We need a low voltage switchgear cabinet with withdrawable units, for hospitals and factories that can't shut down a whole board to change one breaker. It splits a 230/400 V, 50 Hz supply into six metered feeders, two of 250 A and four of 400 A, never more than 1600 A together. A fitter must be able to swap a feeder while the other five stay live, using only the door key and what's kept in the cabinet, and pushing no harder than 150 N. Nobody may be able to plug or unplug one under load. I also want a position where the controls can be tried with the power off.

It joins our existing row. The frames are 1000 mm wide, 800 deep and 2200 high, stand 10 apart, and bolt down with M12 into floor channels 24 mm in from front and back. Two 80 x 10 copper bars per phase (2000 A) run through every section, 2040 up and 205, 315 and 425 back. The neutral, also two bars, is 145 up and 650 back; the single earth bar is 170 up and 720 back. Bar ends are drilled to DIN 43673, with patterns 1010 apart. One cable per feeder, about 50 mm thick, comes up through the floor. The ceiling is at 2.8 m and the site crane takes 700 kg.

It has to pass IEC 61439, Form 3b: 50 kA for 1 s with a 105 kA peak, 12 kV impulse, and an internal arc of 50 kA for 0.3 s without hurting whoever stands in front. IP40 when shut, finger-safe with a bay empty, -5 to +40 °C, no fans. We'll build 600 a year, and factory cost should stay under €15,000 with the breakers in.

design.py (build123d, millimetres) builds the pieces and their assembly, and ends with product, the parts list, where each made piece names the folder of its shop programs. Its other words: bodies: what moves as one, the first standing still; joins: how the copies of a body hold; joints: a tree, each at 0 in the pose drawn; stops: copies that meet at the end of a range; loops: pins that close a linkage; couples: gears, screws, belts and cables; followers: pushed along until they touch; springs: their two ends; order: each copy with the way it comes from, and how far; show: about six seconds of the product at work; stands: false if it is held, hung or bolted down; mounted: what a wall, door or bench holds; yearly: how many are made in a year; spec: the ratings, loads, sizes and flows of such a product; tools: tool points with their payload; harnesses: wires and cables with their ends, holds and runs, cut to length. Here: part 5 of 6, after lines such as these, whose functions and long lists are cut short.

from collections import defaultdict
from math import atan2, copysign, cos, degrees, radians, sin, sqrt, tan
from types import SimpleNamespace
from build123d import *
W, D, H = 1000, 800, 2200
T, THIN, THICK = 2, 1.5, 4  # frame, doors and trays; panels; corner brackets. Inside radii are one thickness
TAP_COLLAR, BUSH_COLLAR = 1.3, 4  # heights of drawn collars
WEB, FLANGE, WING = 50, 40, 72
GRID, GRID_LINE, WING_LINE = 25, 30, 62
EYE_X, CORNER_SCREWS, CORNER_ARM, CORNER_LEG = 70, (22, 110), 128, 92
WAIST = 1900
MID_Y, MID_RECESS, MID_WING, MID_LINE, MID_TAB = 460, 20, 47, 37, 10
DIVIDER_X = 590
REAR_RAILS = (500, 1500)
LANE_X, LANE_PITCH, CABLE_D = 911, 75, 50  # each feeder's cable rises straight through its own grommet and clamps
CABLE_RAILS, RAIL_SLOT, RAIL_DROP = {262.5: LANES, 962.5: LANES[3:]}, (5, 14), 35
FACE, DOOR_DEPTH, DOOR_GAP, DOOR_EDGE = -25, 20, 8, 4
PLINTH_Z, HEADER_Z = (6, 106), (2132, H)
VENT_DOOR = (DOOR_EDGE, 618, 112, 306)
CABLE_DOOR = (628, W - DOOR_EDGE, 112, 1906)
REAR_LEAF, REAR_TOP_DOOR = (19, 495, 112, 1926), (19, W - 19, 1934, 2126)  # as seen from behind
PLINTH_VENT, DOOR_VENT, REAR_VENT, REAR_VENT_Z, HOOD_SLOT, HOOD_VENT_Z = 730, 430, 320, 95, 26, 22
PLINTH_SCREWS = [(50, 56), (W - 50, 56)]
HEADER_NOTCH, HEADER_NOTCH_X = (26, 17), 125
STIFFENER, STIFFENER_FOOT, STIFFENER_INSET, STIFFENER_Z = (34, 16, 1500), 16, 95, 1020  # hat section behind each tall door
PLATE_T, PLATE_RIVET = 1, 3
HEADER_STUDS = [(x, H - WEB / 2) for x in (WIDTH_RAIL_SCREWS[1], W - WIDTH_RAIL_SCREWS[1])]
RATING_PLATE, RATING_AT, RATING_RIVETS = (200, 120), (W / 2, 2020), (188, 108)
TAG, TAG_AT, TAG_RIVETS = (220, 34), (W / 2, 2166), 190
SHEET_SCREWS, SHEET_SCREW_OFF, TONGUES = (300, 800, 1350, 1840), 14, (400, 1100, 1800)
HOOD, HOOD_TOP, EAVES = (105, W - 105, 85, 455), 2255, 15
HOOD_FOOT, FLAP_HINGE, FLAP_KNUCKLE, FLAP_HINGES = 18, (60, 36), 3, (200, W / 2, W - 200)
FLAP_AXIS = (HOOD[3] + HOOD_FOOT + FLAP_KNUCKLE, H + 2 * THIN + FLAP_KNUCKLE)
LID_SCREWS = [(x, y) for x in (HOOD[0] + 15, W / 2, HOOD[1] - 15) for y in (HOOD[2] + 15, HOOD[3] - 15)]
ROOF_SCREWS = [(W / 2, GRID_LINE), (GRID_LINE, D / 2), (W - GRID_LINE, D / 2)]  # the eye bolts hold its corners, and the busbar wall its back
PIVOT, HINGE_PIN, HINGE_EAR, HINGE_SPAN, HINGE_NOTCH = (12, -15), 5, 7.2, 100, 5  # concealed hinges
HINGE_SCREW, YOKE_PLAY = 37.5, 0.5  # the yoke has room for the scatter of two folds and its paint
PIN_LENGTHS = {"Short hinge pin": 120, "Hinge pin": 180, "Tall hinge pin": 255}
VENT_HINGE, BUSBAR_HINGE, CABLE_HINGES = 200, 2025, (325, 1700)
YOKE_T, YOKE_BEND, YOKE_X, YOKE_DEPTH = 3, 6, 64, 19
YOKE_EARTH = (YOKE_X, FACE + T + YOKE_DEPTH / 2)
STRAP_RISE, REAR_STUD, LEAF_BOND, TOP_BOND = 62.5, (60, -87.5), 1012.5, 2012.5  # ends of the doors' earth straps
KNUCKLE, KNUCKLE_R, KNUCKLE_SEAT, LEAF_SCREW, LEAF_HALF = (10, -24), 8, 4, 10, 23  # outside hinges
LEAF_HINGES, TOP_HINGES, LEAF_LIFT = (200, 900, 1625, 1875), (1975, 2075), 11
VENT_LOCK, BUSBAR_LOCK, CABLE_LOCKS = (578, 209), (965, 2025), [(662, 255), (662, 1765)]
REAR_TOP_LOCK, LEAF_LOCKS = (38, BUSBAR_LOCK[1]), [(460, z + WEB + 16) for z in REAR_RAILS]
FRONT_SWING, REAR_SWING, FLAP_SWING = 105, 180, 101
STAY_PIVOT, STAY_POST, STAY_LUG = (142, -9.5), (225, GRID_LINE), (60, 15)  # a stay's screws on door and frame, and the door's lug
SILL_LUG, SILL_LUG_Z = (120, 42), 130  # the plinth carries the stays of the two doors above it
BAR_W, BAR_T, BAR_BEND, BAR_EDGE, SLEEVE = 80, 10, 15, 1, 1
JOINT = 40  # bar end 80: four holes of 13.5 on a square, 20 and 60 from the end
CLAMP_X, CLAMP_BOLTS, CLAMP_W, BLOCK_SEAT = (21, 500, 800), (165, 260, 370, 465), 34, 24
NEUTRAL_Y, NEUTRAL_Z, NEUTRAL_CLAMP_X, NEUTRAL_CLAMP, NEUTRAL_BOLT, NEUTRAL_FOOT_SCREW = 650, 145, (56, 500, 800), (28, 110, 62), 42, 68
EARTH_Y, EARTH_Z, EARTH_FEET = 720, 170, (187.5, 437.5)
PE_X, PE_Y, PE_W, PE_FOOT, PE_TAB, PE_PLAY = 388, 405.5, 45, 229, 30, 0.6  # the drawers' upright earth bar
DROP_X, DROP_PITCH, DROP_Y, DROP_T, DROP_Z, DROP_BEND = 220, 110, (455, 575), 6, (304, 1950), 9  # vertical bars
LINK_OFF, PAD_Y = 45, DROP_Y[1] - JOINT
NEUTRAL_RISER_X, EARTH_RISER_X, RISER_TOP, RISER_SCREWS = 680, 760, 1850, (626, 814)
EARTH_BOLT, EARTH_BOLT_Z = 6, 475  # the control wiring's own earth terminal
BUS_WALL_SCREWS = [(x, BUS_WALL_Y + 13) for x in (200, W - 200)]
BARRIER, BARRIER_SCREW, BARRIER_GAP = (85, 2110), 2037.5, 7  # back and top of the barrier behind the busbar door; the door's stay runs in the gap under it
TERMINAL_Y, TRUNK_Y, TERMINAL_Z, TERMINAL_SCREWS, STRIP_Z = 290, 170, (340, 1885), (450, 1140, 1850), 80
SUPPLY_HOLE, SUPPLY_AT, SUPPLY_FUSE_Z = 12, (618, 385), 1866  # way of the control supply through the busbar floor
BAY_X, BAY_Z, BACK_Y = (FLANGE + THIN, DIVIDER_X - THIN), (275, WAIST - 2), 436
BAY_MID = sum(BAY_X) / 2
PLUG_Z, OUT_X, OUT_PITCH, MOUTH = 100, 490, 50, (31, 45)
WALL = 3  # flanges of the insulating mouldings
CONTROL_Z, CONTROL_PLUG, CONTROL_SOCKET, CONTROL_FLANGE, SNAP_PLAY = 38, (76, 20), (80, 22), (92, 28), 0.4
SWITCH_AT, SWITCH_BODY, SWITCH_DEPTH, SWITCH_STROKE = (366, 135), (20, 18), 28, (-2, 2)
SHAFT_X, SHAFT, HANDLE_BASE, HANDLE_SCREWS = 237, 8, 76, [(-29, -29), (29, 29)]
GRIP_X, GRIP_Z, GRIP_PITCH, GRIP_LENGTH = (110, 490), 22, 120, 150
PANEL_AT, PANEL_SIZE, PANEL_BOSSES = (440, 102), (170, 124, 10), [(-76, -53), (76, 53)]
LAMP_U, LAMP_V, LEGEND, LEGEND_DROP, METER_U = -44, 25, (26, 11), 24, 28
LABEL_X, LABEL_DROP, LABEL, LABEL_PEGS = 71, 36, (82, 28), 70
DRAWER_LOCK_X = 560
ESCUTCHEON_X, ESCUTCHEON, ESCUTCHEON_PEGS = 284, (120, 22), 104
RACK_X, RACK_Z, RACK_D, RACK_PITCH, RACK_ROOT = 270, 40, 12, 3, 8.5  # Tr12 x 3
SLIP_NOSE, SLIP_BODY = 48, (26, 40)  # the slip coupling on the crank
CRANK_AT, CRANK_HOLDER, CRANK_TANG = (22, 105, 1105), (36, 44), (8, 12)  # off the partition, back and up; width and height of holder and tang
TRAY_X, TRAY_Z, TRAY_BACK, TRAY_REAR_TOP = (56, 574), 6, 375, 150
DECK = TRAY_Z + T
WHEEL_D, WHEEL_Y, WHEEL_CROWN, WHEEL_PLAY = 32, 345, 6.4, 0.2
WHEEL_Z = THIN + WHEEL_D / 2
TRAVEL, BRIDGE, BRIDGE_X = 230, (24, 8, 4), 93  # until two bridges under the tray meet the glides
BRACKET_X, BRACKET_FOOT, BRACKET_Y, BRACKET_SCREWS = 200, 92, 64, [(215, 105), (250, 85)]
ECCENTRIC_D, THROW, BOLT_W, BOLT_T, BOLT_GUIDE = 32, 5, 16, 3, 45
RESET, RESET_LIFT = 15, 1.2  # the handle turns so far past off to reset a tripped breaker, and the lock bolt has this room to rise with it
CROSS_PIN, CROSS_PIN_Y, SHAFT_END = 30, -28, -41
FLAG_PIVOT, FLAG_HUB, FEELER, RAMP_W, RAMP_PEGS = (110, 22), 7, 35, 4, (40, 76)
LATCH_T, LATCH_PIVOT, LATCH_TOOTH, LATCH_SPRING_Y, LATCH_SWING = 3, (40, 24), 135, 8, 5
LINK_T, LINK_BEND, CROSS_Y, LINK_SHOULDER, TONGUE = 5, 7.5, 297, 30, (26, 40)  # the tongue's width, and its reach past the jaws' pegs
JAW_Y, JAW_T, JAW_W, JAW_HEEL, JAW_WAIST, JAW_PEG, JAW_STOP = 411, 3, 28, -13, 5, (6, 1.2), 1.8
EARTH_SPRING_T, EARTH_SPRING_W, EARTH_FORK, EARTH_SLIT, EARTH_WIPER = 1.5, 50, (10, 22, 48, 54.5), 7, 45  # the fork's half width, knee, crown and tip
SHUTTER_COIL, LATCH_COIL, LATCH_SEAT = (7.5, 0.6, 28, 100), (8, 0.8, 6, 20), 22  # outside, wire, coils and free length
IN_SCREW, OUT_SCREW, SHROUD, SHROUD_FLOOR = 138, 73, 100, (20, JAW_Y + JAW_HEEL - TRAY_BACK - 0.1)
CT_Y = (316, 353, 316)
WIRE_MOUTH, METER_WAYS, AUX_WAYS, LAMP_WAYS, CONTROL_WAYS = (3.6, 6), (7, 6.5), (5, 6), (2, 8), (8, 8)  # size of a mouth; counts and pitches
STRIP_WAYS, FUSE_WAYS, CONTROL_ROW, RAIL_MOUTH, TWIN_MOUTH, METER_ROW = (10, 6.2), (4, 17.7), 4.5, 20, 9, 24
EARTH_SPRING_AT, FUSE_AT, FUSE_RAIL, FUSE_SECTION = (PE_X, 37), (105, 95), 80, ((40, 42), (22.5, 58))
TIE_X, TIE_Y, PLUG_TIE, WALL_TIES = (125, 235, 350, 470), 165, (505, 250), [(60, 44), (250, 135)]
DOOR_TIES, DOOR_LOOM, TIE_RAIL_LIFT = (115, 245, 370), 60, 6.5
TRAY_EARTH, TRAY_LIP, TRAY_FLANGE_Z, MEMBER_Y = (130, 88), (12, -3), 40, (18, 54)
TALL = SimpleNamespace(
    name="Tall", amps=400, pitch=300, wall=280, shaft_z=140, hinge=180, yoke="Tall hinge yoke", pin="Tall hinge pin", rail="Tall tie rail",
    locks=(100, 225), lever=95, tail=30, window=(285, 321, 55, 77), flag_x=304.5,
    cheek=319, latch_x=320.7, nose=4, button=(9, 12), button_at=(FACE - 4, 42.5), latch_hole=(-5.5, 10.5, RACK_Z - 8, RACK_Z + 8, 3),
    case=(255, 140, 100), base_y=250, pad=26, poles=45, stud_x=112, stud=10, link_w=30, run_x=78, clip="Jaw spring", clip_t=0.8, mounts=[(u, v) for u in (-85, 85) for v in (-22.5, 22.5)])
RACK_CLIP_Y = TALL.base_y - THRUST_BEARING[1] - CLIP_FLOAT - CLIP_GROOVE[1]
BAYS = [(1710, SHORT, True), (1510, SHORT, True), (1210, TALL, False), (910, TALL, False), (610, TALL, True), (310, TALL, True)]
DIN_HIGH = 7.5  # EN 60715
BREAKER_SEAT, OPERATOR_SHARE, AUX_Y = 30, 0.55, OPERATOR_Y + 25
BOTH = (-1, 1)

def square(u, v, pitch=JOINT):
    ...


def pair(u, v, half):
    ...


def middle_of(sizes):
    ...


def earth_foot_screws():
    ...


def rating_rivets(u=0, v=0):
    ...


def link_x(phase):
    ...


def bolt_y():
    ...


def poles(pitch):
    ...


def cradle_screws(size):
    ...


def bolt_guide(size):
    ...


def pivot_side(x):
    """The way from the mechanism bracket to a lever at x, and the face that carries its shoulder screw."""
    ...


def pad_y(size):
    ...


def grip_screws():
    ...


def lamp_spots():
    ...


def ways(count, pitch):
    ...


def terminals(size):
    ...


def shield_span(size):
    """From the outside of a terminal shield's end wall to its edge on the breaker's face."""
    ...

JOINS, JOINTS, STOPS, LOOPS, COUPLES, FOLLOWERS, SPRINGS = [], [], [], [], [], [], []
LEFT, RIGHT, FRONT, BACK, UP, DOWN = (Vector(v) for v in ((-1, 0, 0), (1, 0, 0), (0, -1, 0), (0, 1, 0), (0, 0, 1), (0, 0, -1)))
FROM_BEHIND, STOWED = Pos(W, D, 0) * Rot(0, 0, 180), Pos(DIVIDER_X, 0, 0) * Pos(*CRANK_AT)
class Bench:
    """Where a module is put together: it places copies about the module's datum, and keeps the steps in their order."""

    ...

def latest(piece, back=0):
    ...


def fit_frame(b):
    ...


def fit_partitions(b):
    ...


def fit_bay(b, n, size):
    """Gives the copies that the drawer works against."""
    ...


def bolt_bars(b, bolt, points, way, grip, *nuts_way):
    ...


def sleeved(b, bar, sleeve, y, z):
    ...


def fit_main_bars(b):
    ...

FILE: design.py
def fit_cable_space(b):
    deck, high, face = WEB + THIN, NEUTRAL_CLAMP[2], EARTH_Y - BAR_T / 2
    b.put("Earth foot", [Pos(x, 0, 0) for x in EARTH_FEET], UP * 30)
    b.fasten("Frame screw", [(*p, deck + THICK) for p in earth_foot_screws()], UP)
    b.put("Neutral foot", [Pos(x, NEUTRAL_Y, deck) for x in NEUTRAL_CLAMP_X], UP * 30)
    b.fasten("Frame screw", [(x, NEUTRAL_Y + s * NEUTRAL_FOOT_SCREW, deck + T) for x in NEUTRAL_CLAMP_X for s in BOTH], UP)
    b.put("Earth bar", Pos(0, EARTH_Y, EARTH_Z), LEFT * 950)
    b.put("Earth link", Location(), RIGHT * 10, FRONT * 750)
    for x, link in zip(EARTH_FEET, (0, LINK_T)):
        bolt_bars(b, "Bar bolt M12x40", [(x, face - link, EARTH_Z)], FRONT, link + BAR_T + THICK)
    for piece, x, way in (("Bar bolt M12x40", PE_X + 1.5 * LINK_T, RIGHT), ("Bar nut", PE_X - LINK_T / 2, LEFT)):
        b.fasten(piece, [(x, PE_Y, PE_FOOT + PE_W / 2)], way, 45, FRONT * 450)
    levels = [z + WEB / 2 for z in REAR_RAILS]
    b.put("Riser bracket", [Pos(0, 0, z) for z in levels], FRONT * 80, RIGHT * 400)
    b.fasten("Frame screw", [(x, D - 2 * T, z) for x in RISER_SCREWS for z in levels], FRONT, 60, UP * 60)
    b.put("Earth riser", Pos(EARTH_RISER_X, face - DROP_T / 2, 0), FRONT * 20, RIGHT * 280)
    bolt_bars(b, "Bar bolt M12x40", [(EARTH_RISER_X, face - DROP_T, EARTH_Z + s * JOINT / 2) for s in BOTH], FRONT, BAR_T + DROP_T)
    b.fasten("Bolt M10x20", [(EARTH_RISER_X, face - DROP_T, z) for z in levels], FRONT, 24)
    b.fasten("Nut M10", [(EARTH_RISER_X, face + T, z) for z in levels], BACK, 16, UP * 60)
    b.fasten("Earth bolt", [(EARTH_RISER_X, face - DROP_T, EARTH_BOLT_Z)], FRONT)
    b.fasten("Standoff insulator", [(NEUTRAL_RISER_X, face, z) for z in levels], FRONT)
    b.fasten("Bolt M10x20", [(NEUTRAL_RISER_X, face + T, z) for z in levels], BACK, 24, UP * 60)
    b.put("Neutral riser", Pos(NEUTRAL_RISER_X, NEUTRAL_Y, 0), FRONT * 5, RIGHT * 350)
    b.fasten("Bolt M10x20", [(NEUTRAL_RISER_X, NEUTRAL_Y - BAR_T / 2, z) for z in levels], FRONT, 22)
    b.put("Neutral clamp", [Pos(x, NEUTRAL_Y, NEUTRAL_Z) for x in NEUTRAL_CLAMP_X], UP * 30)
    for way in (1, -1):
        b.take(*sleeved(b, "Neutral bar", "Neutral sleeve", NEUTRAL_Y + way * BAR_T, NEUTRAL_Z), UP * 42, BACK * way * 4, LEFT * 950)
    bolt_bars(b, "Bar bolt M12x55", [(NEUTRAL_RISER_X, NEUTRAL_Y - 1.5 * BAR_T, NEUTRAL_Z + s * JOINT / 2) for s in BOTH], FRONT, 3 * BAR_T, UP * 130)
    b.put("Neutral clamp", [Pos(x, NEUTRAL_Y, NEUTRAL_Z) * Rot(0, 180, 0) for x in NEUTRAL_CLAMP_X], UP * 60)
    b.fasten("Neutral clamp bolt", [(x, NEUTRAL_Y + s * NEUTRAL_BOLT, NEUTRAL_Z + high) for x in NEUTRAL_CLAMP_X for s in BOTH], UP, 155)
    b.fasten("Nut M8", [(x, NEUTRAL_Y + s * NEUTRAL_BOLT, NEUTRAL_Z - high - T) for x in NEUTRAL_CLAMP_X for s in BOTH], DOWN, 20)

    half_turn, way_in = Rot(0, 0, 180), (RIGHT * 120, FRONT * 400)
    for z, lanes in CABLE_RAILS.items():
        rail, = b.put("Cable rail", Pos(W - FLANGE, 0, z), LEFT * 40)
        b.fasten("Frame screw", [(W - FLANGE - T, y, z) for y in (WING_LINE, MID_Y + MID_LINE)], LEFT)
        b.put("Cable clamp", [Pos(LANE_X + CABLE_D / 2, y, z - RAIL_DROP) for y in lanes], LEFT * 20, join=(rail, "snap"))
    rail, = b.put("Terminal rail", Pos(DIVIDER_X, TERMINAL_Y, TERMINAL_Z[0]) * half_turn, *way_in)
    b.put("Wiring duct", Pos(DIVIDER_X, TRUNK_Y, 0) * half_turn, *way_in)
    b.fasten("Frame screw", [(DIVIDER_X + x, y, z) for z in TERMINAL_SCREWS for x, y in ((1, TERMINAL_Y), (2, TRUNK_Y))], RIGHT, 80)
    b.put("Terminal strip", [Pos(DIVIDER_X + DIN_HIGH, TERMINAL_Y, level + STRIP_Z) * half_turn for level, _, _ in BAYS], *way_in, join=(rail, "snap"))
    b.put("Supply fuse", Pos(DIVIDER_X + DIN_HIGH, TERMINAL_Y, SUPPLY_FUSE_Z) * half_turn, *way_in, join=(rail, "snap"))
    c = b.aside()
    coupling, = c.put("Slip coupling", STOWED, join=("Crank holder-1", "rests"))
    c.put("Racking crank", STOWED * Pos(0, 0, SLIP_NOSE + SLIP_BODY[1]), UP * 20, join=(coupling, "glue"))  # retaining compound
    b.take("racking crank", c, UP * (CRANK_HOLDER[1] + 5), *way_in)
    b.fasten("Grease jar", [(DIVIDER_X, CRANK_AT[1], CRANK_AT[2] - 45)], RIGHT, 120, FRONT * 400, join=("Cable partition-1", "glue"))  # for the jaws


def fit_locks(b, name, points, toward, opens, cam):
    """Quarter-turn locks on the bench's door. The cam points 'toward' degrees round from x; gives the joints at their open ends."""
    opened = {}
    for k, (x, z) in enumerate(points):
        lock, spot = f"{name} lock" + (f" {'ab'[k]}" if len(points) > 1 else ""), Pos(x, 0, z)
        unit = b.step(b.place("Lock housing", spot) + b.place("Lock insert", spot * Rot(0, toward, 0), lock), FRONT * 40)
        b.fasten("Lock nut", [(x, FACE + T, z)], BACK, 35)
        if cam:
            b.put(cam, spot * Rot(0, toward, 0), BACK * 12, body=lock)
        b.joint(lock, "hinge", b.body, (x, FACE, z), BACK, sorted([0, opens]), holds_by=unit)
        opened[lock] = opens
    return opened


def fit_hinge_pin(b, pin, seat, x, z, *onward):
    """It is dropped through both arms of the yoke and both ears, and hangs by its head."""
    b.fasten(pin, [(x, PIVOT[1], z)], UP, PIN_LENGTHS[pin] + 1, *onward, join=(seat, "rests"))


def lay_stay(b, door, z, right=False):
    """A door's stay, on the screw in its slot; gives the place of its other screw."""
    pivot, post = (Vector(W - x if right else x, y, z) for x, y in (STAY_PIVOT, STAY_POST))
    span, link = post - pivot, f"{door} stay"
    stay, = b.put("Door stay", Pos(pivot + UP * 0.1) * Rot(0, 0, degrees(atan2(span.Y, span.X))), UP * 10, (RIGHT if right else LEFT) * 80, FRONT * 200, body=link)
    pin, = b.fasten("Stay screw", [post], UP)
    b.joint(link, "hinge", door, pivot, UP)
    LOOPS.append({"between": [link, b.body], "type": "slot", "at": b.point(*post), "axis": b.way(UP), "along": b.way(span)})
    STOPS.append({"joint": door, "at": FRONT_SWING, "between": [stay, pin]})
    return pivot


def power_module(b, n, size, turn):
    """The breaker on its cradle, with links and transformers."""
    m, axis = b.aside(), Pos(SHAFT_X, 0, size.shaft_z)
    m.put(f"{size.name} cradle")
    _, m.shaft = m.step(m.place(f"Breaker {size.amps} A", axis) + m.place(f"Breaker shaft {size.amps} A", axis * turn, f"breaker {n}"), FRONT * 30)
    m.fasten("Breaker screw", [(SHAFT_X + u, size.base_y - BREAKER_SEAT, size.shaft_z + v) for u, v in size.mounts], FRONT, 110)
    for phase in (3, 2, 1):
        m.put(f"{size.name} line link L{phase}", Location(), LEFT * 300)
    for phase in (1, 2, 3):
        m.put(f"{size.name} load link L{phase}", Location(), RIGHT * 60)
    m.fasten(f"Terminal screw M{size.stud}", [(SHAFT_X + u, pad_y(size) - LINK_T / 2, size.shaft_z + v) for u, v in terminals(size)], FRONT, 90)
    for k in (0, 2, 1):
        m.put(f"Transformer {size.amps} A", Pos(OUT_X + (k - 1) * OUT_PITCH, CT_Y[k], PLUG_Z), BACK * 160, join=(latest(f"{size.name} load link L{k + 1}"), "clamp"))
    return m


def fit_jaws(b, size):
    """Each jaw is slid into its shroud until its peg drops into the link, and a spring is pushed over each pair. The crowns get contact grease."""
    spots, lift = [Pos(mid + u, JAW_Y, PLUG_Z) for mid, pitch in ((DROP_X, DROP_PITCH), (OUT_X, OUT_PITCH)) for u, _ in poles(pitch)], JAW_PEG[1] + 0.1
    jaws = [b.put("Contact jaw", [spot * Rot(0, angle, 0) for spot in spots], way * lift, BACK * 85) for angle, way in ((0, RIGHT), (180, LEFT))]
    springs = b.put(size.clip, spots, BACK * 50)
    JOINS.extend([spring, jaw, "snap"] for side in jaws for spring, jaw in zip(springs, side))

def drawer_front(b, n, size):
    """The door with its grips, instruments and locks."""
    f = b.aside(f"door {n}")
    f.door, = f.put(f"{size.name} door")
    f.put(size.yoke, Pos(0, 0, size.pitch / 2), BACK * 25, join=(f.door, "weld"))  # TIG stitches
    f.put(size.rail, Pos(0, FACE + T, size.shaft_z + DOOR_LOOM), BACK * 25, join=(f.door, "weld"))  # spot welds
    f.fasten("Earth bolt", [(*YOKE_EARTH, size.pitch / 2)], RIGHT)
    f.put("Pull grip", [Pos(x, FACE, GRIP_Z) for x in GRIP_X], FRONT * 20)
    f.fasten("Grip screw", [(x, FACE + T, z) for x, z in grip_screws()], BACK, 22)
    f.put("Circuit label", Pos(LABEL_X, FACE, size.pitch - LABEL_DROP), FRONT * 10, join=(f.door, "glue"))
    i, front = f.at(Pos(PANEL_AT[0], FACE, PANEL_AT[1])), -PANEL_SIZE[2]
    plate, = i.put("Instrument plate", Location(), FRONT * 20)
    i.fasten("Plate screw", [(u, T, v) for u, v in PANEL_BOSSES], BACK)
    for lamp, (u, v) in zip(("Red lamp", "Green lamp"), lamp_spots()):
        i.fasten(lamp, [(u, front, v)], FRONT, 50)
    i.fasten("Lamp nut", [(u, front + 2.5, v) for u, v in lamp_spots()], BACK, 50)
    i.put("Legend plate", [Pos(u, front, v - LEGEND_DROP) for u, v in lamp_spots()], FRONT * 20, join=(plate, "glue"))
    meter, _ = i.step(i.place("Meter", Pos(METER_U, front, 0)) + i.place("Meter display", Pos(METER_U, front, 0)), FRONT * 75)
    JOINS.append([meter, plate, "snap"])
    f.put(f"{size.name} window", Pos(0, FACE + T, 0), BACK * 25, join=(f.door, "glue"))
    f.put(f"{size.name} door seal", Location(), BACK * 25, join=(f.door, "glue"))
    f.unlocked = fit_locks(f, f"door {n}", [(DRAWER_LOCK_X, z) for z in size.locks], 0, 90, "Short lock cam")
    return f


def fit_drawer(b, n, size, closed, bay):
    drawer, door, handle, breaker, bolt, flag, latch = (f"{name} {n}" for name in ("drawer", "door", "handle", "breaker", "lock bolt", "flag", "latch"))
    b, turn, axis = b.at(body=drawer), Rot(0, 90 * closed, 0), Pos(SHAFT_X, 0, size.shaft_z)
    shaft_at, switched_off = (SHAFT_X, 0, size.shaft_z), {handle: -90} if closed else {}

    c = b.aside()
    box, = c.put(f"{size.name} tray")
    c.put("Cross member", Pos(0, 0, size.wall), UP * 40, join=(box, "weld"))  # spot welds
    rail_at = Pos(TRAY_X[1] - T, *FUSE_AT) * Rot(90, 0, 0)
    rail, = c.put("Fuse rail", rail_at * Pos(0, 0, -FUSE_RAIL / 2), LEFT * 20, join=(box, "weld"))  # spot welds
    wheels = []
    for x, way, side in zip(TRAY_X, (LEFT, RIGHT), ("left", "right")):
        wheels += c.fasten("Wheel", [(x, WHEEL_Y, WHEEL_Z)], way, body=f"{side} wheel {n}")
        c.fasten("Wheel stud", [(x, WHEEL_Y, WHEEL_Z)], way, 20, join=(box, "stake"))
    c.fasten("Earth screw", [(TRAY_X[0] + T, *TRAY_EARTH)], RIGHT)
    power = power_module(c, n, size, turn)
    c.take(f"power module {n}", power, FRONT * 500)
    c.fasten("Frame screw", [(*p, TRAY_Z) for p in cradle_screws(size)], DOWN)
    bracket, = c.put(f"{size.name} mechanism bracket", Location(), FRONT * 130)
    c.fasten("Frame screw", [(*p, TRAY_Z) for p in BRACKET_SCREWS], DOWN)
    plug, = c.put("Line plug", Pos(DROP_X, TRAY_BACK, PLUG_Z), BACK * 110)
    c.put("Load plug", Pos(OUT_X, TRAY_BACK, PLUG_Z), BACK * 110)
    c.put("Control plug", Pos(OUT_X, TRAY_BACK, CONTROL_Z), BACK * 30, join=(box, "snap"))
    c.fasten("Small screw", [(x, TRAY_BACK + WALL, z) for x, z in pair(DROP_X, PLUG_Z, IN_SCREW) + pair(OUT_X, PLUG_Z, OUT_SCREW)], BACK)
    c.put("Earth spring", Pos(PE_X, TRAY_BACK, EARTH_SPRING_AT[1]), BACK * 60)
    c.fasten("Corner screw", [(PE_X, TRAY_BACK + EARTH_SPRING_T, EARTH_SPRING_AT[1])], BACK, 12.2, UP * 40)
    fit_jaws(c, size)
    if size is TALL:
        crank = f"racking screw {n}"
        c.fasten("Rack bush", [(RACK_X, BRACKET_Y + T + BUSH_COLLAR, RACK_Z)], BACK, join=(bracket, "press"))
        c.fasten("Rack thrust bearing", [(RACK_X, size.base_y, RACK_Z)], FRONT, 2, RIGHT * 120)
        screw, = c.put("Racking screw", Pos(RACK_X, 0, RACK_Z), BACK * 400, body=crank)  # thread, bush and bearing are greased
        c.put("Rack clip", Plane((RACK_X, RACK_CLIP_Y, RACK_Z), LEFT, BACK).location, RIGHT * 120, body=crank)
    pivot = lay_stay(c, door, size.wall)
    b.take(f"chassis {n}", c, FRONT * (TRAVEL - 0.1), UP * (BRIDGE[2] + 0.2), FRONT * 380)

    b.put("Fuse holder", rail_at * Pos(-DIN_HIGH, 0, 0), LEFT * 20, FRONT * 160, join=(rail, "snap"))
    b.put(f"Terminal shield {size.amps} A", axis, FRONT * 260, join=(latest(f"Breaker {size.amps} A"), "snap"))
    way, ear = pivot_side(size.flag_x)
    feeler, = b.put("Position flag", Pos(size.flag_x, *FLAG_PIVOT), UP * 4, FRONT * 130, body=flag)
    b.fasten("Shoulder screw", [(ear, *FLAG_PIVOT)], RIGHT * way, 9, UP * 22, RIGHT * way * 30, FRONT * 140)
    way, cheek = pivot_side(size.latch_x)
    spring, = b.put("Latch spring", Pos(size.latch_x, LATCH_SPRING_Y, DECK), UP * 20)
    lever, = b.put(f"{size.name} latch lever", Pos(size.latch_x, 0, 0), UP * 17, RIGHT * way * 8, FRONT * 200, body=latch)
    b.fasten("Shoulder screw", [(cheek, *LATCH_PIVOT)], RIGHT * way, 12)
    b.put(f"{size.name} lock bolt", Pos(SHAFT_X, bolt_y(), size.shaft_z - 2 * THROW * closed), UP * (5 + 2 * THROW * closed), FRONT * 110, body=bolt)
    b.fasten("Shoulder screw", [(x, BRACKET_Y, z) for x, z in bolt_guide(size)], FRONT, 12)
    b.put("Eccentric", Pos(0, BRACKET_Y - 0.2, 0) * axis * turn, FRONT * 110, body=breaker, join=(power.shaft, "glue"))  # the square drives it, retaining compound keeps it on
    b.put(f"{size.name} latch felt", Pos(size.latch_x, FACE + T + 0.2, 0), FRONT * 30, body=latch, join=(lever, "glue"))
    b.put("Keyhole plate", Pos(0, FACE + T, 0) * axis, FRONT * 20, body=door)
    front = drawer_front(b, n, size)
    b.take(f"drawer front {n}", front, LEFT * 8.2, FRONT * 90)
    b.fasten("Stay screw", [pivot], UP, 30, body=door)
    if size is TALL:
        b.put("Crank escutcheon", Pos(ESCUTCHEON_X, FACE, RACK_Z), FRONT * 20, body=door, join=(front.door, "glue"))
    b.put(f"{size.name} latch button", Pos(size.latch_x, *size.button_at), FRONT * 30, body=latch, join=(lever, "glue"))
    b.put("Cross pin", axis * turn * Pos(-CROSS_PIN / 2, CROSS_PIN_Y, 0) * Rot(0, 90, 0), (UP if closed else RIGHT) * 20, body=breaker, join=(power.shaft, "press"))
    fit_hinge_pin(b.at(body=door), size.pin, front.door, PIVOT[0], size.pitch - DOOR_GAP / 2)
    seat = Pos(0, FACE, 0) * axis
    unit = b.step(b.place(f"{size.name} handle base", seat, door) + b.place(f"{size.name} handle", seat * turn, handle), FRONT * 20)
    b.fasten("Handle screw", [(SHAFT_X + u, FACE - 7, size.shaft_z + v) for u, v in HANDLE_SCREWS], FRONT, 20, body=door)

    b.joint(drawer, "slide", "frame", (BAY_MID, WHEEL_Y, WHEEL_Z), FRONT, [0, TRAVEL], after={**switched_off, latch: LATCH_SWING})  # lifted over its stops, it comes right out
    STOPS.extend([{"joint": drawer, "at": 0, "between": [box, "Corner post-1"]}, {"joint": drawer, "at": TRAVEL, "between": [box, bay.glides[0]]}])
    for x, side, wheel, guide in zip(TRAY_X, ("left", "right"), wheels, bay.guides):
        b.joint(f"{side} wheel {n}", "hinge", drawer, (x, WHEEL_Y, WHEEL_Z), RIGHT)
        COUPLES.append({"follows": f"{side} wheel {n}", "drive": drawer, "between": [wheel, guide], "friction": True})
    b.joint(door, "hinge", drawer, (*PIVOT, size.pitch / 2), DOWN, [0, FRONT_SWING], after={**switched_off, **front.unlocked})
    b.joint(handle, "hinge", door, shaft_at, BACK, [-90 * closed - RESET, 90 - 90 * closed], holds_by=unit)
    b.joint(breaker, "hinge", drawer, shaft_at, BACK)
    COUPLES.append({"follows": breaker, "drive": handle, "ratio": 1, "between": [power.shaft, unit[1]]})
    b.joint(bolt, "slide", drawer, (SHAFT_X, bolt_y(), size.shaft_z), UP, [2 * THROW * (closed - 1), 2 * THROW * closed + RESET_LIFT])
    LOOPS.append({"between": [bolt, breaker], "type": "slot", "at": b.at(axis * turn).point(THROW, bolt_y(), THROW), "axis": b.way(BACK), "along": b.way(RIGHT)})
    b.joint(flag, "hinge", drawer, (size.flag_x, *FLAG_PIVOT), RIGHT, [0, 8.4])
    FOLLOWERS.extend([{"joint": flag, "between": [feeler, bay.ramp], "toward": 1}, {"joint": f"shutter {n}", "between": [bay.shutter, plug], "toward": -1}])
    FOLLOWERS.append({"joint": f"position switch {n}", "between": [bay.plunger, box], "toward": 1})
    b.joint(latch, "hinge", drawer, (size.latch_x, *LATCH_PIVOT), RIGHT, [0, LATCH_SWING], **({"after": switched_off} if closed else {}))
    STOPS.extend({"joint": latch, "at": at, "between": [lever, box]} for at in (0, LATCH_SWING))
    SPRINGS.append({"copy": spring, "from": [drawer, b.point(size.latch_x, LATCH_SPRING_Y, DECK)], "to": [latch, b.point(size.latch_x, LATCH_SPRING_Y, LATCH_SEAT)]})
    if size is TALL:
        b.joint(crank, "hinge", drawer, (RACK_X, BRACKET_Y, RACK_Z), BACK)
        COUPLES.append({"follows": crank, "drive": drawer, "ratio": -360 / RACK_PITCH, "between": [screw, bay.nut]})


def fit_outside_hinges(b, spots, door):
    """Each spot has the knuckle's axis as its z, and the face that it is screwed to toward its +y."""
    for spot in spots:
        h = b.at(spot)
        h.step(h.place("Outside hinge leaf") + h.place("Outside hinge knuckle", body=door), FRONT * 20)
        h.fasten("Frame screw", [(GRID_LINE - KNUCKLE[0], -KNUCKLE[1] - T, GRID / 2)], FRONT)


def screw_knuckles(b, spots, door):
    for spot in spots:
        b.at(spot).fasten("Frame screw", [(KNUCKLE_SEAT, LEAF_SCREW, 0)], LEFT, 30, body=door)


def fit_roof(b):
    top, r = H + THIN, b.aside()
    roof, = r.put("Roof", Pos(0, 0, H))
    h = b.aside()
    hood, = h.put("Vent hood", join=(roof, "weld"))  # spot welds
    h.put("Hood screen", Pos(0, 0, top + HOOD_VENT_Z), DOWN * 50, join=(hood, "glue"))
    r.take("vent hood", h, UP * 60)
    flap, = r.put("Relief flap", Pos(0, 0, top), UP * 60, body="relief flap")
    for x in FLAP_HINGES:
        fixed, moving = r.step(r.place("Flap hinge base", Pos(x, *FLAP_AXIS)) + r.place("Flap hinge leaf", Pos(x, *FLAP_AXIS), "relief flap"), UP * 60)
        JOINS.extend([[fixed, hood, "weld"], [moving, flap, "weld"]])  # spot welds
    b.take("roof", r, UP * 30)
    b.fasten("Frame screw", [(*p, top) for p in ROOF_SCREWS + BUS_WALL_SCREWS], UP)
    eyes = pair(W / 2, WEB / 2, W / 2 - EYE_X)
    for face in (b, b.at(FROM_BEHIND)):
        face.put("Lifting eye", [Pos(*p, top) for p in eyes], UP * 20)
        face.fasten("Nut M12", [(*p, H - T - THICK) for p in eyes], DOWN, 16, BACK * 70, DOWN * 35)
    lid, = b.put("Hood lid", Pos(0, 0, HOOD_TOP), UP * 20)
    b.fasten("Frame screw", [(*p, HOOD_TOP) for p in LID_SCREWS], UP)
    b.joint("relief flap", "hinge", "frame", (FLAP_HINGES[0], *FLAP_AXIS), RIGHT, [0, FLAP_SWING], holds_by="load")
    STOPS.extend({"joint": "relief flap", "at": at, "between": [flap, stop]} for at, stop in ((0, roof), (FLAP_SWING, lid)))


def fit_header(b, piece):
    h = b.aside()
    header, = h.put(piece)
    h.fasten("Weld stud", [(x, FACE + T, z) for x, z in HEADER_STUDS], BACK, 30, join=(header, "weld"))  # stud welds
    h.fasten("Header spacer", [(x, FACE + T, z) for x, z in HEADER_STUDS], BACK, 45)
    if piece == "Header":
        h.put("Header plug", [Pos(x, 0, z) for x, z in pair(W / 2, HEADER_Z[0], W / 2 - HEADER_NOTCH_X)], BACK * 30, join=(header, "glue"))
        h.put("Name tag", Pos(TAG_AT[0], FACE, TAG_AT[1]), FRONT * 10)
        h.fasten("Plate rivet", [(x, FACE - PLATE_T, z) for x, z in pair(*TAG_AT, TAG_RIVETS / 2)], FRONT)
    b.take(piece.lower(), h, FRONT * 30)
    b.fasten("Nut M8", [(x, T + THICK, z) for x, z in HEADER_STUDS], BACK, 50, UP * 50)


def hinge_side(right, z):
    return Pos(W, 0, z) * Rot(0, 180, 0) if right else Pos(0, 0, z)


def fit_screen(b, piece, on, x, z):
    """Bonded round its rim to the back of a painted face."""
    b.put(piece, Pos(x, FACE + T, z), BACK * 30, join=(on, "glue"))


def bond_door(b, name, terminal, at, out, axis, length, *way):
    """An earth strap from a terminal on the door to a screw of its own in the post, at the bench's level"""
    screw, = b.fasten("Bonding screw", [(GRID_LINE, 0, 0)], FRONT)
    w = Loom(b, f"{name} earth", f"@{name.lower()}", {"post": length})
    w.end("door", terminal, at, out, axis, f"ring M{EARTH_BOLT}")
    w.end("post", screw, (GRID_LINE, 0, 0), RIGHT, FRONT, f"ring M{EARTH_BOLT}")
    w.run("door", *way, "post")
    w.wire("PE", "door.1", "post.1", STRAP)


def fit_front_door(b, piece, right, levels, stay_z, unhook, *lock):
    name, spots = piece.lower(), [hinge_side(right, z) for z in levels]
    pivot = lay_stay(b, name, stay_z, right)
    if piece == "Busbar door":
        b.put("Busbar barrier", Location(), FRONT * 120)
        for x, way in ((FLANGE + THIN, RIGHT), (W - FLANGE - THIN, LEFT)):
            b.fasten("Frame screw", [(x, WING_LINE, BARRIER_SCREW)], way, 16, FRONT * 100)
    b.put("Hinge strip", spots, FRONT * 30)
    for spot in spots:
        b.at(spot).fasten("Frame screw", [(GRID_LINE, -T, s * HINGE_SCREW) for s in BOTH], FRONT)
    d = b.aside(name)
    door, = d.put(piece)
    yokes = d.put("Short hinge yoke", spots, BACK * 25, join=(door, "weld"))  # TIG stitches
    d.put("Stay lug", Pos(pivot.X, 0, stay_z), BACK * 25, join=(door, "weld"))  # spot welds
    if piece == "Cable door":
        d.put("Door stiffener", Pos(CABLE_DOOR[0] + STIFFENER_INSET, FACE + T, STIFFENER_Z), BACK * 25, join=(door, "weld"))  # spot welds
    elif piece == "Vent door":
        fit_screen(d, "Door screen", door, *middle_of(VENT_DOOR))
    else:
        d.put("Rating plate", Pos(RATING_AT[0], FACE, RATING_AT[1]), FRONT * 10)
        d.fasten("Plate rivet", [(x, FACE - PLATE_T, z) for x, z in rating_rivets(*RATING_AT)], FRONT)
    d.put(f"{piece} seal", Pos(W * right, 0, 0), BACK * 25, join=(door, "glue"))
    bolt, = d.at(spots[0]).fasten("Earth bolt", [(*YOKE_EARTH, 0)], RIGHT)
    unlocked = fit_locks(d, name, *lock)
    bond_door(b.at(spots[0] * Pos(0, 0, STRAP_RISE)), piece, bolt, (*YOKE_EARTH, -STRAP_RISE), BACK, RIGHT, 160, (70, 50, -50), (95, 20, -8))
    b.take(name, d, unhook, FRONT * 60)
    if piece == "Cable door":
        for z, yoke in zip(levels, yokes):
            fit_hinge_pin(b.at(body=name), "Short hinge pin", yoke, W - PIVOT[0], z + HINGE_SPAN / 2 + YOKE_PLAY + YOKE_T, LEFT * 60, BACK * 120, RIGHT * 200)
    elif piece == "Vent door":
        fit_hinge_pin(b.at(body=name), "Hinge pin", door, PIVOT[0], VENT_DOOR[3])
    else:
        fit_hinge_pin(b, "Tall hinge pin", "Header-1", PIVOT[0], H)
    way_in = (BACK * 35, LEFT * 120, UP * 170, RIGHT * 100, BACK * 60, UP * 100) if piece == "Busbar door" else (BACK * 120, (RIGHT if right else LEFT) * 200)
    b.fasten("Stay screw", [pivot], UP, 14, *way_in, body=name)  # the fitter drives it from the front with the door ajar
    b.at(spots[0]).joint(name, "hinge", "frame", (*PIVOT, 0), DOWN, [0, FRONT_SWING], after=unlocked)


def fit_rear_door(b, piece, spot, right, levels, bond_z, unhook, *lock):
    name, spots = piece.lower(), [hinge_side(right, z) * Pos(*KNUCKLE) for z in levels]
    fit_outside_hinges(b, spots, name)
    d = b.aside(name)
    door, = d.put(piece, spot)
    bond, (x, z) = hinge_side(right, bond_z), REAR_STUD
    stud, = d.at(bond).fasten("Earth stud", [(x, FACE + T, z)], BACK, join=(door, "weld"))  # stud weld
    if piece == "Rear top door":
        fit_screen(d, "Rear screen", door, W / 2, REAR_TOP_DOOR[2] + REAR_VENT_Z)
    else:
        d.put("Door stiffener", hinge_side(right, STIFFENER_Z) * Pos(REAR_LEAF[1] - STIFFENER_INSET, FACE + T), BACK * 25, join=(door, "weld"))  # spot welds
        fit_screen(d.at(hinge_side(right, REAR_LEAF[2] + REAR_VENT_Z)), "Rear screen", door, middle_of(REAR_LEAF)[0], 0)
    d.at(bond).fasten("Nut M6", [(x, FACE + T + 1, z)], BACK)
    unlocked = fit_locks(d, name, *lock)
    d.put(f"{piece} seal", Pos(W * right, 0, 0), BACK * 25, join=(door, "glue"))
    bond_door(b.at(bond), piece, stud, (x, FACE + T + 1, z), UP, BACK, 190, (75, 25, -35), (105, 30, -5))
    b.take(name, d, *unhook, FRONT * 60)
    screw_knuckles(b, spots, name)
    b.at(spots[0]).joint(name, "hinge", "frame", (0, 0, 0), DOWN, [0, REAR_SWING], after=unlocked)


def fit_skin(b):
    rear = b.at(FROM_BEHIND)
    for face, header, plinth in ((b, "Header", "Plinth strip"), (rear, "Rear header", "Rear plinth strip")):
        fit_header(face, header)
        face.fasten("Plinth spacer", [(x, T, z) for x, z in PLINTH_SCREWS], FRONT)
        p = face.aside()
        strip, = p.put(plinth)
        fit_screen(p, "Plinth screen", strip, W / 2, sum(PLINTH_Z) / 2)
        face.take(plinth.lower(), p, FRONT * 40)
        face.fasten("Plinth screw", [(x, FACE, z) for x, z in PLINTH_SCREWS], FRONT, 40)
    rear.put("Rear mullion", Pos(W / 2, 0, 0), FRONT * 40)
    rear.fasten("Frame screw", [(W / 2, -THIN, z + WEB / 2) for z in (*REAR_RAILS, WAIST)], FRONT)
    fit_front_door(b, "Vent door", False, [VENT_HINGE], SILL_LUG_Z, LEFT * 8.5, [VENT_LOCK], 0, 90, "Short lock cam")
    fit_front_door(b, "Cable door", True, CABLE_HINGES, SILL_LUG_Z, RIGHT * 4.5, CABLE_LOCKS, 180, -90, "Lock cam")
    fit_rear_door(rear, "Right rear door", Location(), False, LEAF_HINGES, LEAF_BOND, [UP * LEAF_LIFT], LEAF_LOCKS, 90, 90, "Lock cam")
    fit_rear_door(rear, "Left rear door", Pos(W, 0, 0), True, LEAF_HINGES, LEAF_BOND, [UP * LEAF_LIFT], [(W - x, z) for x, z in LEAF_LOCKS], 90, -90, "Lock cam")
    fit_rear_door(rear, "Rear top door", Location(), True, TOP_HINGES, TOP_BOND, [], [REAR_TOP_LOCK], 90, -90, None)
    rear.put("Cranked lock cam", Pos(REAR_TOP_LOCK[0], 0, REAR_TOP_LOCK[1]) * Rot(0, 90, 0), BACK * 12, RIGHT * 40, BACK * 70, LEFT * 100, body="rear top door lock")
    for side, x, out in (("Left", 0, LEFT), ("Right", W, RIGHT)):
        b.put(f"{side} front sheet", Pos(x, 0, 0), BACK * 10, out * 30)
        b.put(f"{side} rear sheet", Pos(x, 0, 0), FRONT * 10, out * 30)
        b.fasten("Frame screw", [Vector(x, MID_Y + SHEET_SCREW_OFF, z) - out * (MID_RECESS - 2 * THIN) for z in SHEET_SCREWS], out)
    b.put("Joint seal", Pos(W, 0, 0), RIGHT * 30, join=("Front lock post-1", "glue"))


# ---------------------------------------------------------------- Wiring
HARNESSES = []
CONTROL, METERING, NEUTRAL, EARTH = "1.5 mm2 black", "2.5 mm2 black", "1.5 mm2 blue", "2.5 mm2 green-yellow"
STRAP = "4 mm2 green-yellow flex"
TAP, BUS = ("1x2.5 double-insulated cable", 4.9), ("2x0.34 screened twisted pair cable 600 V", 5.1)
SUPPLY_WAYS, STATE_WAYS = [("PE", EARTH), ("N", NEUTRAL), ("LC", CONTROL)], {7: "state common", 8: "state closed"}
BUS_WAYS = {4: ("screen", "clear"), 5: ("A", "white"), 6: ("B", "grey")}  # the screen's way lies between the supply and the pair
# Free length up to each hold or end, in a short and in a tall drawer
DRAWER_RUNS = {
    "meter": (90, 125), "volts": (100, 100), "amps": (110, 110), "data": (205, 220), "red": (100, 125), "green": (70, 70), "door earth": (85, 95), "door": (135, 135),
    "instruments": (130, 130), "left wall": (250, 295), "floor 1": (150, 150), "floor 2": (111, 111), "floor 3": (116, 116), "floor 4": (122, 122), "tray earth": (125, 125),
    "aux": (135, 150), "fuses": (125, 125), "fuse in": (130, 130), "fuse out": (120, 120), "rear": (110, 110), "plug": (110, 110), "right wall": (135, 135),
    "transformers": (80, 80), "ct 1": (110, 110), "ct 2": (90, 90), "ct 3": (100, 100),
}
TAP_RUNS = {"tap 1": (155, 185), "tap 2": (175, 215), "tap 3": (210, 255), "load end": (106, 192), "fuses": (258, 230)}


class Loom:
    """A harness laid out about a bench's datum."""

    def __init__(self, bench, name, after, lengths):
        self.bench, self.lengths, self.ends, self.holds, self.runs, self.wires, self.cables = bench, lengths, {}, {}, [], [], []
        HARNESSES.append({"name": name, "after": after, "ends": self.ends, "holds": self.holds, "runs": self.runs, "wires": self.wires, "cables": self.cables})

    def end(self, name, on, at, out, line, by="ferrule", **more):
        self.ends[name] = {"on": on, "by": by, "at": self.bench.point(*at), "out": self.bench.way(out), "row": self.bench.way(line), **more}

    def hold(self, name, at, along, **how):
        self.holds[name] = {"at": self.bench.point(*at), "along": self.bench.way(along), **how}

    def run(self, start, *onward, **how):
        via, points = [start], []
        for spot in onward:
            if isinstance(spot, tuple):
                points.append(self.bench.point(*spot))
            else:
                via, points = [*via, self.lengths[spot], *points, spot], []
        self.runs.append({"via": via, **how})

    def wire(self, net, start, end, size, amps=0.1):
        self.wires.append([net, start, end, size, amps])

    def cable(self, kind, d, start, end, *cores):
        self.cables.append({"kind": kind, "d": d, "from": start, "to": end, "cores": [[net, str(a), str(b), colour, amps] for net, a, b, colour, amps in cores]})

    def bus(self, start, end, shift=0):
        """The RS-485 pair and its screen."""
        self.cable(*BUS, start, end, *[(net, pin, pin + shift, colour, 0.1) for pin, (net, colour) in BUS_WAYS.items()])


def wire_taps(b, n, size):
    """The meter's voltage taps are unfused up to the fuse holder: each is insulated twice, and they run by themselves over the breaker's case, clear of all steel."""
    w, breaker = Loom(b, f"Taps {n}", latest("Fuse holder"), {to: both[size is TALL] for to, both in TAP_RUNS.items()}), latest(f"Breaker {size.amps} A")
    (long, wide, deep), (end, edge) = size.case, (SHAFT_X + u for u in shield_span(size))
    y, top, lug, fuse_x = size.base_y - deep + 5, size.shaft_z + wide / 2 + 5.5, pad_y(size) - LINK_T / 2, TRAY_X[1] - T - DIN_HIGH - RAIL_MOUTH
    over = FUSE_AT[1] + 76
    w.end("fuses", latest("Fuse holder"), (fuse_x, FUSE_AT[0] - FUSE_WAYS[1] / 2, FUSE_AT[1] + 40), UP, BACK, pitch=FUSE_WAYS[1])
    w.hold("line end", (edge + 20, y, top), RIGHT, by="tape", on=breaker)
    w.hold("load end", (SHAFT_X + long / 2 - 12, y, top), RIGHT, by="tape", on=breaker)
    w.run("line end", "load end", (fuse_x - 90, FUSE_AT[0] + 10, (top + over) / 2), (fuse_x - 25, FUSE_AT[0] - 5, over), "fuses", cover="ties", dressed=True)
    for k, (u, v) in enumerate(terminals(size)[:3], 1):
        z = size.shaft_z + v
        w.end(f"tap {k}", latest(f"Terminal screw M{size.stud}", 6 - k), (SHAFT_X + u, lug, z), LEFT, FRONT, f"ring M{size.stud}")
        w.run("line end", (end, y, top + 3), (end - 18 - 3 * k, (y + lug) / 2, (top + z) / 2), (end - 2, lug - 4, z), f"tap {k}")
        w.cable(*TAP, f"tap {k}", "fuses", (f"L{k}", 1, k, "black", 2))


def wire_drawer(b, n, size):
    w, box = Loom(b, f"Drawer {n}", latest("Handle screw"), {to: both[size is TALL] for to, both in DRAWER_RUNS.items()}), latest(f"{size.name} tray")
    (x, z), front, wall, top, low = PANEL_AT, FACE - PANEL_SIZE[2], TRAY_X[0] + T, size.shaft_z + DOOR_LOOM, DECK + 9
    meter_x, fuse_x = x + METER_U, TRAY_X[1] - T - DIN_HIGH - RAIL_MOUTH

    for name, way, v in (("volts", -1.5, METER_ROW), ("data", 2, METER_ROW), ("amps", -0.5, -METER_ROW)):
        w.end(name, latest("Meter"), (meter_x + way * METER_WAYS[1], front + 66, z + v), BACK, RIGHT, pitch=METER_WAYS[1])
    for colour, (u, v) in zip(("Red", "Green"), lamp_spots()):
        w.end(colour.lower(), latest(f"{colour} lamp"), (x + u, front + 45, z + v), BACK, UP, pitch=LAMP_WAYS[1])
    w.end("door earth", latest("Earth bolt"), (*YOKE_EARTH, size.pitch / 2), UP, RIGHT, f"ring M{EARTH_BOLT}")
    w.end("tray earth", latest("Earth screw"), (wall, *TRAY_EARTH), DOWN, RIGHT, "ring M4")
    w.end("aux", latest(f"Breaker {size.amps} A"), (SHAFT_X + size.case[0] * OPERATOR_SHARE / 2, AUX_Y, size.shaft_z), RIGHT, BACK, pitch=AUX_WAYS[1])
    w.end("fuse in", latest("Fuse holder"), (fuse_x, FUSE_AT[0] + ways(*FUSE_WAYS)[-1], FUSE_AT[1] + 40), UP, BACK)
    w.end("fuse out", latest("Fuse holder"), (fuse_x, FUSE_AT[0], FUSE_AT[1] - 40), DOWN, BACK, pitch=FUSE_WAYS[1])
    w.end("plug", latest("Control plug"), (OUT_X, TRAY_BACK - 20, CONTROL_Z - CONTROL_ROW), FRONT, RIGHT, pitch=CONTROL_WAYS[1])
    for k in range(3):
        w.end(f"ct {k + 1}", latest(f"Transformer {size.amps} A", (2, 0, 1)[k]), (OUT_X + (k - 1) * OUT_PITCH, CT_Y[k], PLUG_Z + 43), UP, RIGHT, pitch=20)

    for name, u in zip(("hinge", "door", "instruments"), DOOR_TIES):
        w.hold(name, (u, FACE + T + TIE_RAIL_LIFT + 7.5, top), RIGHT, tie=latest(size.rail))
    w.hold("meter", (meter_x - 41, front + 42, z + 12), (BACK + DOWN).normalized(), by="tape", on=latest("Meter"))
    w.hold("fuses", (fuse_x - 5, FUSE_AT[0] + FUSE_RAIL / 2 + 3, FUSE_AT[1]), UP, by="tape", on=latest("Fuse holder"))
    w.hold("transformers", (OUT_X + OUT_PITCH - 14, CT_Y[2] - 16, PLUG_Z + 37), LEFT, by="tape", on=latest(f"Transformer {size.amps} A", 1))
    w.hold("left wall", (wall + 8, *WALL_TIES[0]), BACK, tie=box)
    w.hold("right wall", (TRAY_X[1] - T - 6, *WALL_TIES[1]), BACK, tie=box)
    w.hold("rear", (*PLUG_TIE, DECK + 4), BACK, tie=box)
    for k, u in enumerate(TIE_X, 1):
        w.hold(f"floor {k}", (u, TIE_Y, low), RIGHT, tie=box)

    w.run("instruments", "meter", cover="ties")
    w.run("meter", (meter_x - 25, 55, z + 10), "volts", cover="ties")
    w.run("meter", (meter_x - 25, 55, z - METER_ROW), "amps", cover="ties")
    w.run("instruments", (415, 30, top - 4), (445, 82, (top + z + METER_ROW) / 2), "data")
    w.run("instruments", (405, 30, z + 42), "red")
    w.run("meter", "green")
    w.run("hinge", "door earth")
    w.run("hinge", "door", "instruments", cover="sleeve")
    w.run("hinge", (82, -5, top - 35), (100, 8, 55), "left wall", cover="sleeve")
    w.run("left wall", (wall + 16, TIE_Y - 20, low + 8), "floor 1", "floor 2", "floor 3", "floor 4", cover="ties")
    w.run("floor 1", (wall + 18, TIE_Y - 20, 42), "tray earth")
    w.run("floor 3", (330, 150, 70), "aux", cover="ties")
    w.run("floor 4", "fuses", (fuse_x, FUSE_AT[0] + 40, 165), "fuse in", cover="ties")
    w.run("floor 4", (530, 130, 22), "fuse out")
    w.run("floor 4", (505, 200, low), "rear", "plug", cover="sleeve")
    w.run("fuses", "right wall", "transformers", cover="ties")
    for way in (("transformers", "ct 1"), ("transformers", "ct 2"), ("right wall", "ct 3")):
        w.run(*way)

    for k in (1, 2, 3):
        w.wire(f"U{k}", f"fuse out.{k}", f"volts.{k}", CONTROL)
        w.wire(f"I{k}", f"ct {k}.1", f"amps.{k}", METERING, 5)
    for start, end in (("ct 1.2", "ct 2.2"), ("ct 2.2", "ct 3.2"), ("ct 3.2", "amps.4"), ("amps.4", "door earth.1")):  # the star point is earthed
        w.wire("PE", start, end, EARTH if "earth" in end else METERING, 5)
    w.wire("PE", "tray earth.1", "door earth.1", EARTH)
    for end in ("aux.1", "amps.5"):  # lamps and meter run on the control supply, so they work at test too
        w.wire("control", "fuse out.4", end, CONTROL)
    w.wire("closed", "aux.2", "red.1", CONTROL)
    w.wire("open", "aux.3", "green.1", CONTROL)
    for start, end in (("volts.4", "amps.6"), ("amps.6", "red.2"), ("red.2", "green.2")):
        w.wire("N", start, end, NEUTRAL)
    for pin, ((net, wire), end) in enumerate(zip(SUPPLY_WAYS, ("tray earth.1", "volts.4", "fuse in.1")), 1):
        w.wire(net, f"plug.{pin}", end, wire)
    for (pin, net), end in zip(STATE_WAYS.items(), ("aux.4", "aux.5")):
        w.wire(net, f"plug.{pin}", end, CONTROL)
    w.bus("plug", "data", -len(SUPPLY_WAYS))


def wire_bay(b, n):
    """From the control socket round the middle post, and from the position switch, to the bay's terminal strip."""
    w, strip_x, post_x = Loom(b, f"Bay {n}", f"Terminal strip-{n}", {"wing": 135, "post": 80, "strip": 145, "switch": 130}), DIVIDER_X + DIN_HIGH + RAIL_MOUTH, DIVIDER_X + FLANGE - MID_RECESS + 5
    w.end("socket", f"Control socket-{n}", (OUT_X, BACK_Y + 16, CONTROL_Z - CONTROL_ROW), BACK, RIGHT, pitch=CONTROL_WAYS[1])
    w.end("strip", f"Terminal strip-{n}", (strip_x, TERMINAL_Y + 24, STRIP_Z), BACK, UP, pitch=STRIP_WAYS[1])
    w.end("switch", f"Position switch-{n}", (BAY_X[1] + SWITCH_DEPTH, *SWITCH_AT), RIGHT, BACK, pitch=LAMP_WAYS[1])
    w.hold("wing", (DIVIDER_X, MID_Y + MID_WING + 6, CONTROL_Z), RIGHT, by="tape", on=latest("Mid post"))
    w.hold("post", (post_x, MID_Y - 10, CONTROL_Z), FRONT, by="tape", on=latest("Mid post"))
    w.run("socket", "wing", "post", "strip", cover="grey sleeve")
    w.run("strip", (strip_x + 20, SWITCH_AT[0] - 5, STRIP_Z + 12), (strip_x + 42, SWITCH_AT[0], SWITCH_AT[1] - 20), "switch")
    for pin, (net, wire) in enumerate(SUPPLY_WAYS, 1):
        w.wire(net, f"socket.{pin}", f"strip.{pin}", wire)
    w.bus("socket", "strip")
    for pin, net in STATE_WAYS.items():
        w.wire(net, f"socket.{pin}", f"strip.{pin}", CONTROL)
    for pin, net in enumerate(("position common", "connected"), 1):
        w.wire(net, f"switch.{pin}", f"strip.{max(STATE_WAYS) + pin}", CONTROL)


def strip_end(w, name, n, mouth, first, last):
    """Some ways in the front of a bay's terminal strip, in one of its two rows of clamps; gives their level."""
    places = ways(*STRIP_WAYS)
    z = BAYS[n - 1][0] + STRIP_Z + (places[first - 1] + places[last - 1]) / 2
    w.end(name, f"Terminal strip-{n}", (DIVIDER_X + DIN_HIGH + mouth, TERMINAL_Y - 24, z), FRONT, UP, pitch=STRIP_WAYS[1])
    return z


def wire_loop(b, n):
    """Earth, neutral, the control supply and the RS-485 cable, from a strip through the duct to the one above. The site earths the screen at its own end."""
    w, x = Loom(b, f"Terminal loop {n}", latest("Terminal strip"), {}), DIVIDER_X + DIN_HIGH + RAIL_MOUTH
    low, high = strip_end(w, "lower", n, RAIL_MOUTH, 1, max(BUS_WAYS)), strip_end(w, "upper", n - 1, TWIN_MOUTH, 1, max(BUS_WAYS))
    w.lengths["upper"] = round(high - low) + 145
    bend = [(38, 11), (20, 13), (-8, 45)]  # through a slot of the duct
    w.run("lower", *[(x, TRUNK_Y + u, low + v) for u, v in bend], *[(x, TRUNK_Y + u, high - v) for u, v in bend[::-1]], "upper", dressed=True, **{"in": "Wiring duct-1"})
    for pin, (net, wire) in enumerate(SUPPLY_WAYS, 1):
        w.wire(net, f"lower.{pin}", f"upper.{pin}", wire)
    w.bus("lower", "upper")


def wire_feeds(b):
    """Earth and neutral from their risers to the lowest strip, and the control supply from its fuse to the highest."""
    w, x, bolt_z = Loom(b, "Terminal feed", latest("Terminal strip"), {"rail": 150, "partition": 115, "post": 90, "riser": 220, "earth riser": 320}), DIVIDER_X + DIN_HIGH + RAIL_MOUTH, REAR_RAILS[0] + WEB / 2
    strip_end(w, "strip", len(BAYS), TWIN_MOUTH, 1, 2)
    w.end("riser", latest("Bolt M10x20", 1), (NEUTRAL_RISER_X, NEUTRAL_Y - BAR_T / 2, bolt_z), LEFT, FRONT, "ring M10")
    w.end("earth riser", "Earth bolt-1", (EARTH_RISER_X, EARTH_Y - BAR_T / 2 - DROP_T, EARTH_BOLT_Z), LEFT, FRONT, f"ring M{EARTH_BOLT}")
    w.hold("post", (DIVIDER_X + FLANGE - MID_RECESS + 4.5, MID_Y, bolt_z - 30), FRONT, by="tape", on=latest("Mid post"))
    w.hold("partition", (DIVIDER_X + 4.5, TERMINAL_Y + 90, bolt_z - 40), FRONT, by="tape", on="Cable partition-1")
    w.hold("rail", (DIVIDER_X + DIN_HIGH + 4.5, TERMINAL_Y - 15, bolt_z - 60), FRONT, by="tape", on="Terminal rail-1")
    w.run("strip", "rail", "partition", "post", (x + 10, 600, bolt_z - 10), "riser", cover="grey sleeve")
    w.run("post", (x + 25, 560, bolt_z - 22), (x + 20, 660, bolt_z - 40), (EARTH_RISER_X - 70, 700, EARTH_BOLT_Z), "earth riser")
    w.wire("PE", "earth riser.1", "strip.1", EARTH)
    w.wire("N", "riser.1", "strip.2", NEUTRAL, 1)

    w = Loom(b, "Control feed", "Supply fuse-1", {"fuse": 150})
    z = strip_end(w, "strip", 1, RAIL_MOUTH, 3, 3)
    w.end("fuse", "Supply fuse-1", (x, TERMINAL_Y - FUSE_SECTION[0][0], SUPPLY_FUSE_Z), FRONT, UP)
    w.run("strip", (x, TRUNK_Y + 40, (z + SUPPLY_FUSE_Z) / 2), "fuse")
    w.wire("LC", "fuse.1", "strip.1", CONTROL, 2)

def wire_supply(b):
    """From the pad of the third vertical bar to the control supply's fuse; unfused, so insulated twice."""
    w, (x, y) = Loom(b, "Control supply", "Supply fuse-1", {"corner": 135, "floor": 130, "fuse": 150}), square(link_x(2), PAD_Y)[2]
    w.end("bar", "Bar bolt M12x40-11", (x, y, DROP_Z[1] + BAR_T), RIGHT, UP, "ring M12")
    w.end("fuse", "Supply fuse-1", (DIVIDER_X + DIN_HIGH + RAIL_MOUTH, TERMINAL_Y + FUSE_SECTION[0][0], SUPPLY_FUSE_Z), BACK, UP)
    w.hold("corner", (CLAMP_X[1] - 45, SUPPLY_AT[1] + 45, WAIST + THIN + 3), FRONT, by="tape", on="Busbar floor-1")
    w.hold("floor", (CLAMP_X[1] + 60, SUPPLY_AT[1], WAIST + THIN + 3), RIGHT, by="tape", on="Busbar floor-1")
    w.run("bar", "corner", "floor", (SUPPLY_AT[0] - 15, SUPPLY_AT[1], WAIST + 22), (*SUPPLY_AT, WAIST + 8), (*SUPPLY_AT, WAIST - 8), "fuse", cover="sleeve")
    w.wire("L3", "bar.1", "fuse.1", METERING, 6)


cabinet = Bench()
fit_frame(cabinet)
fit_partitions(cabinet)
bays = [fit_bay(cabinet.at(Pos(0, 0, level)), n, size) for n, (level, size, _) in enumerate(BAYS, 1)]
fit_main_bars(cabinet)
fit_cable_space(cabinet)
fit_skin(cabinet)
for n, ((level, size, closed), bay) in reversed(list(enumerate(zip(BAYS, bays), 1))):
    at_shelf = cabinet.at(Pos(0, 0, level))
    fit_drawer(at_shelf, n, size, closed, bay)
    wire_taps(at_shelf, n, size)
    wire_drawer(at_shelf, n, size)
    wire_bay(at_shelf, n)
fit_front_door(cabinet, "Busbar door", False, [BUSBAR_HINGE], WAIST + WEB + THIN, LEFT * 14, [BUSBAR_LOCK], 90, 90, "Cranked lock cam")
fit_roof(cabinet)
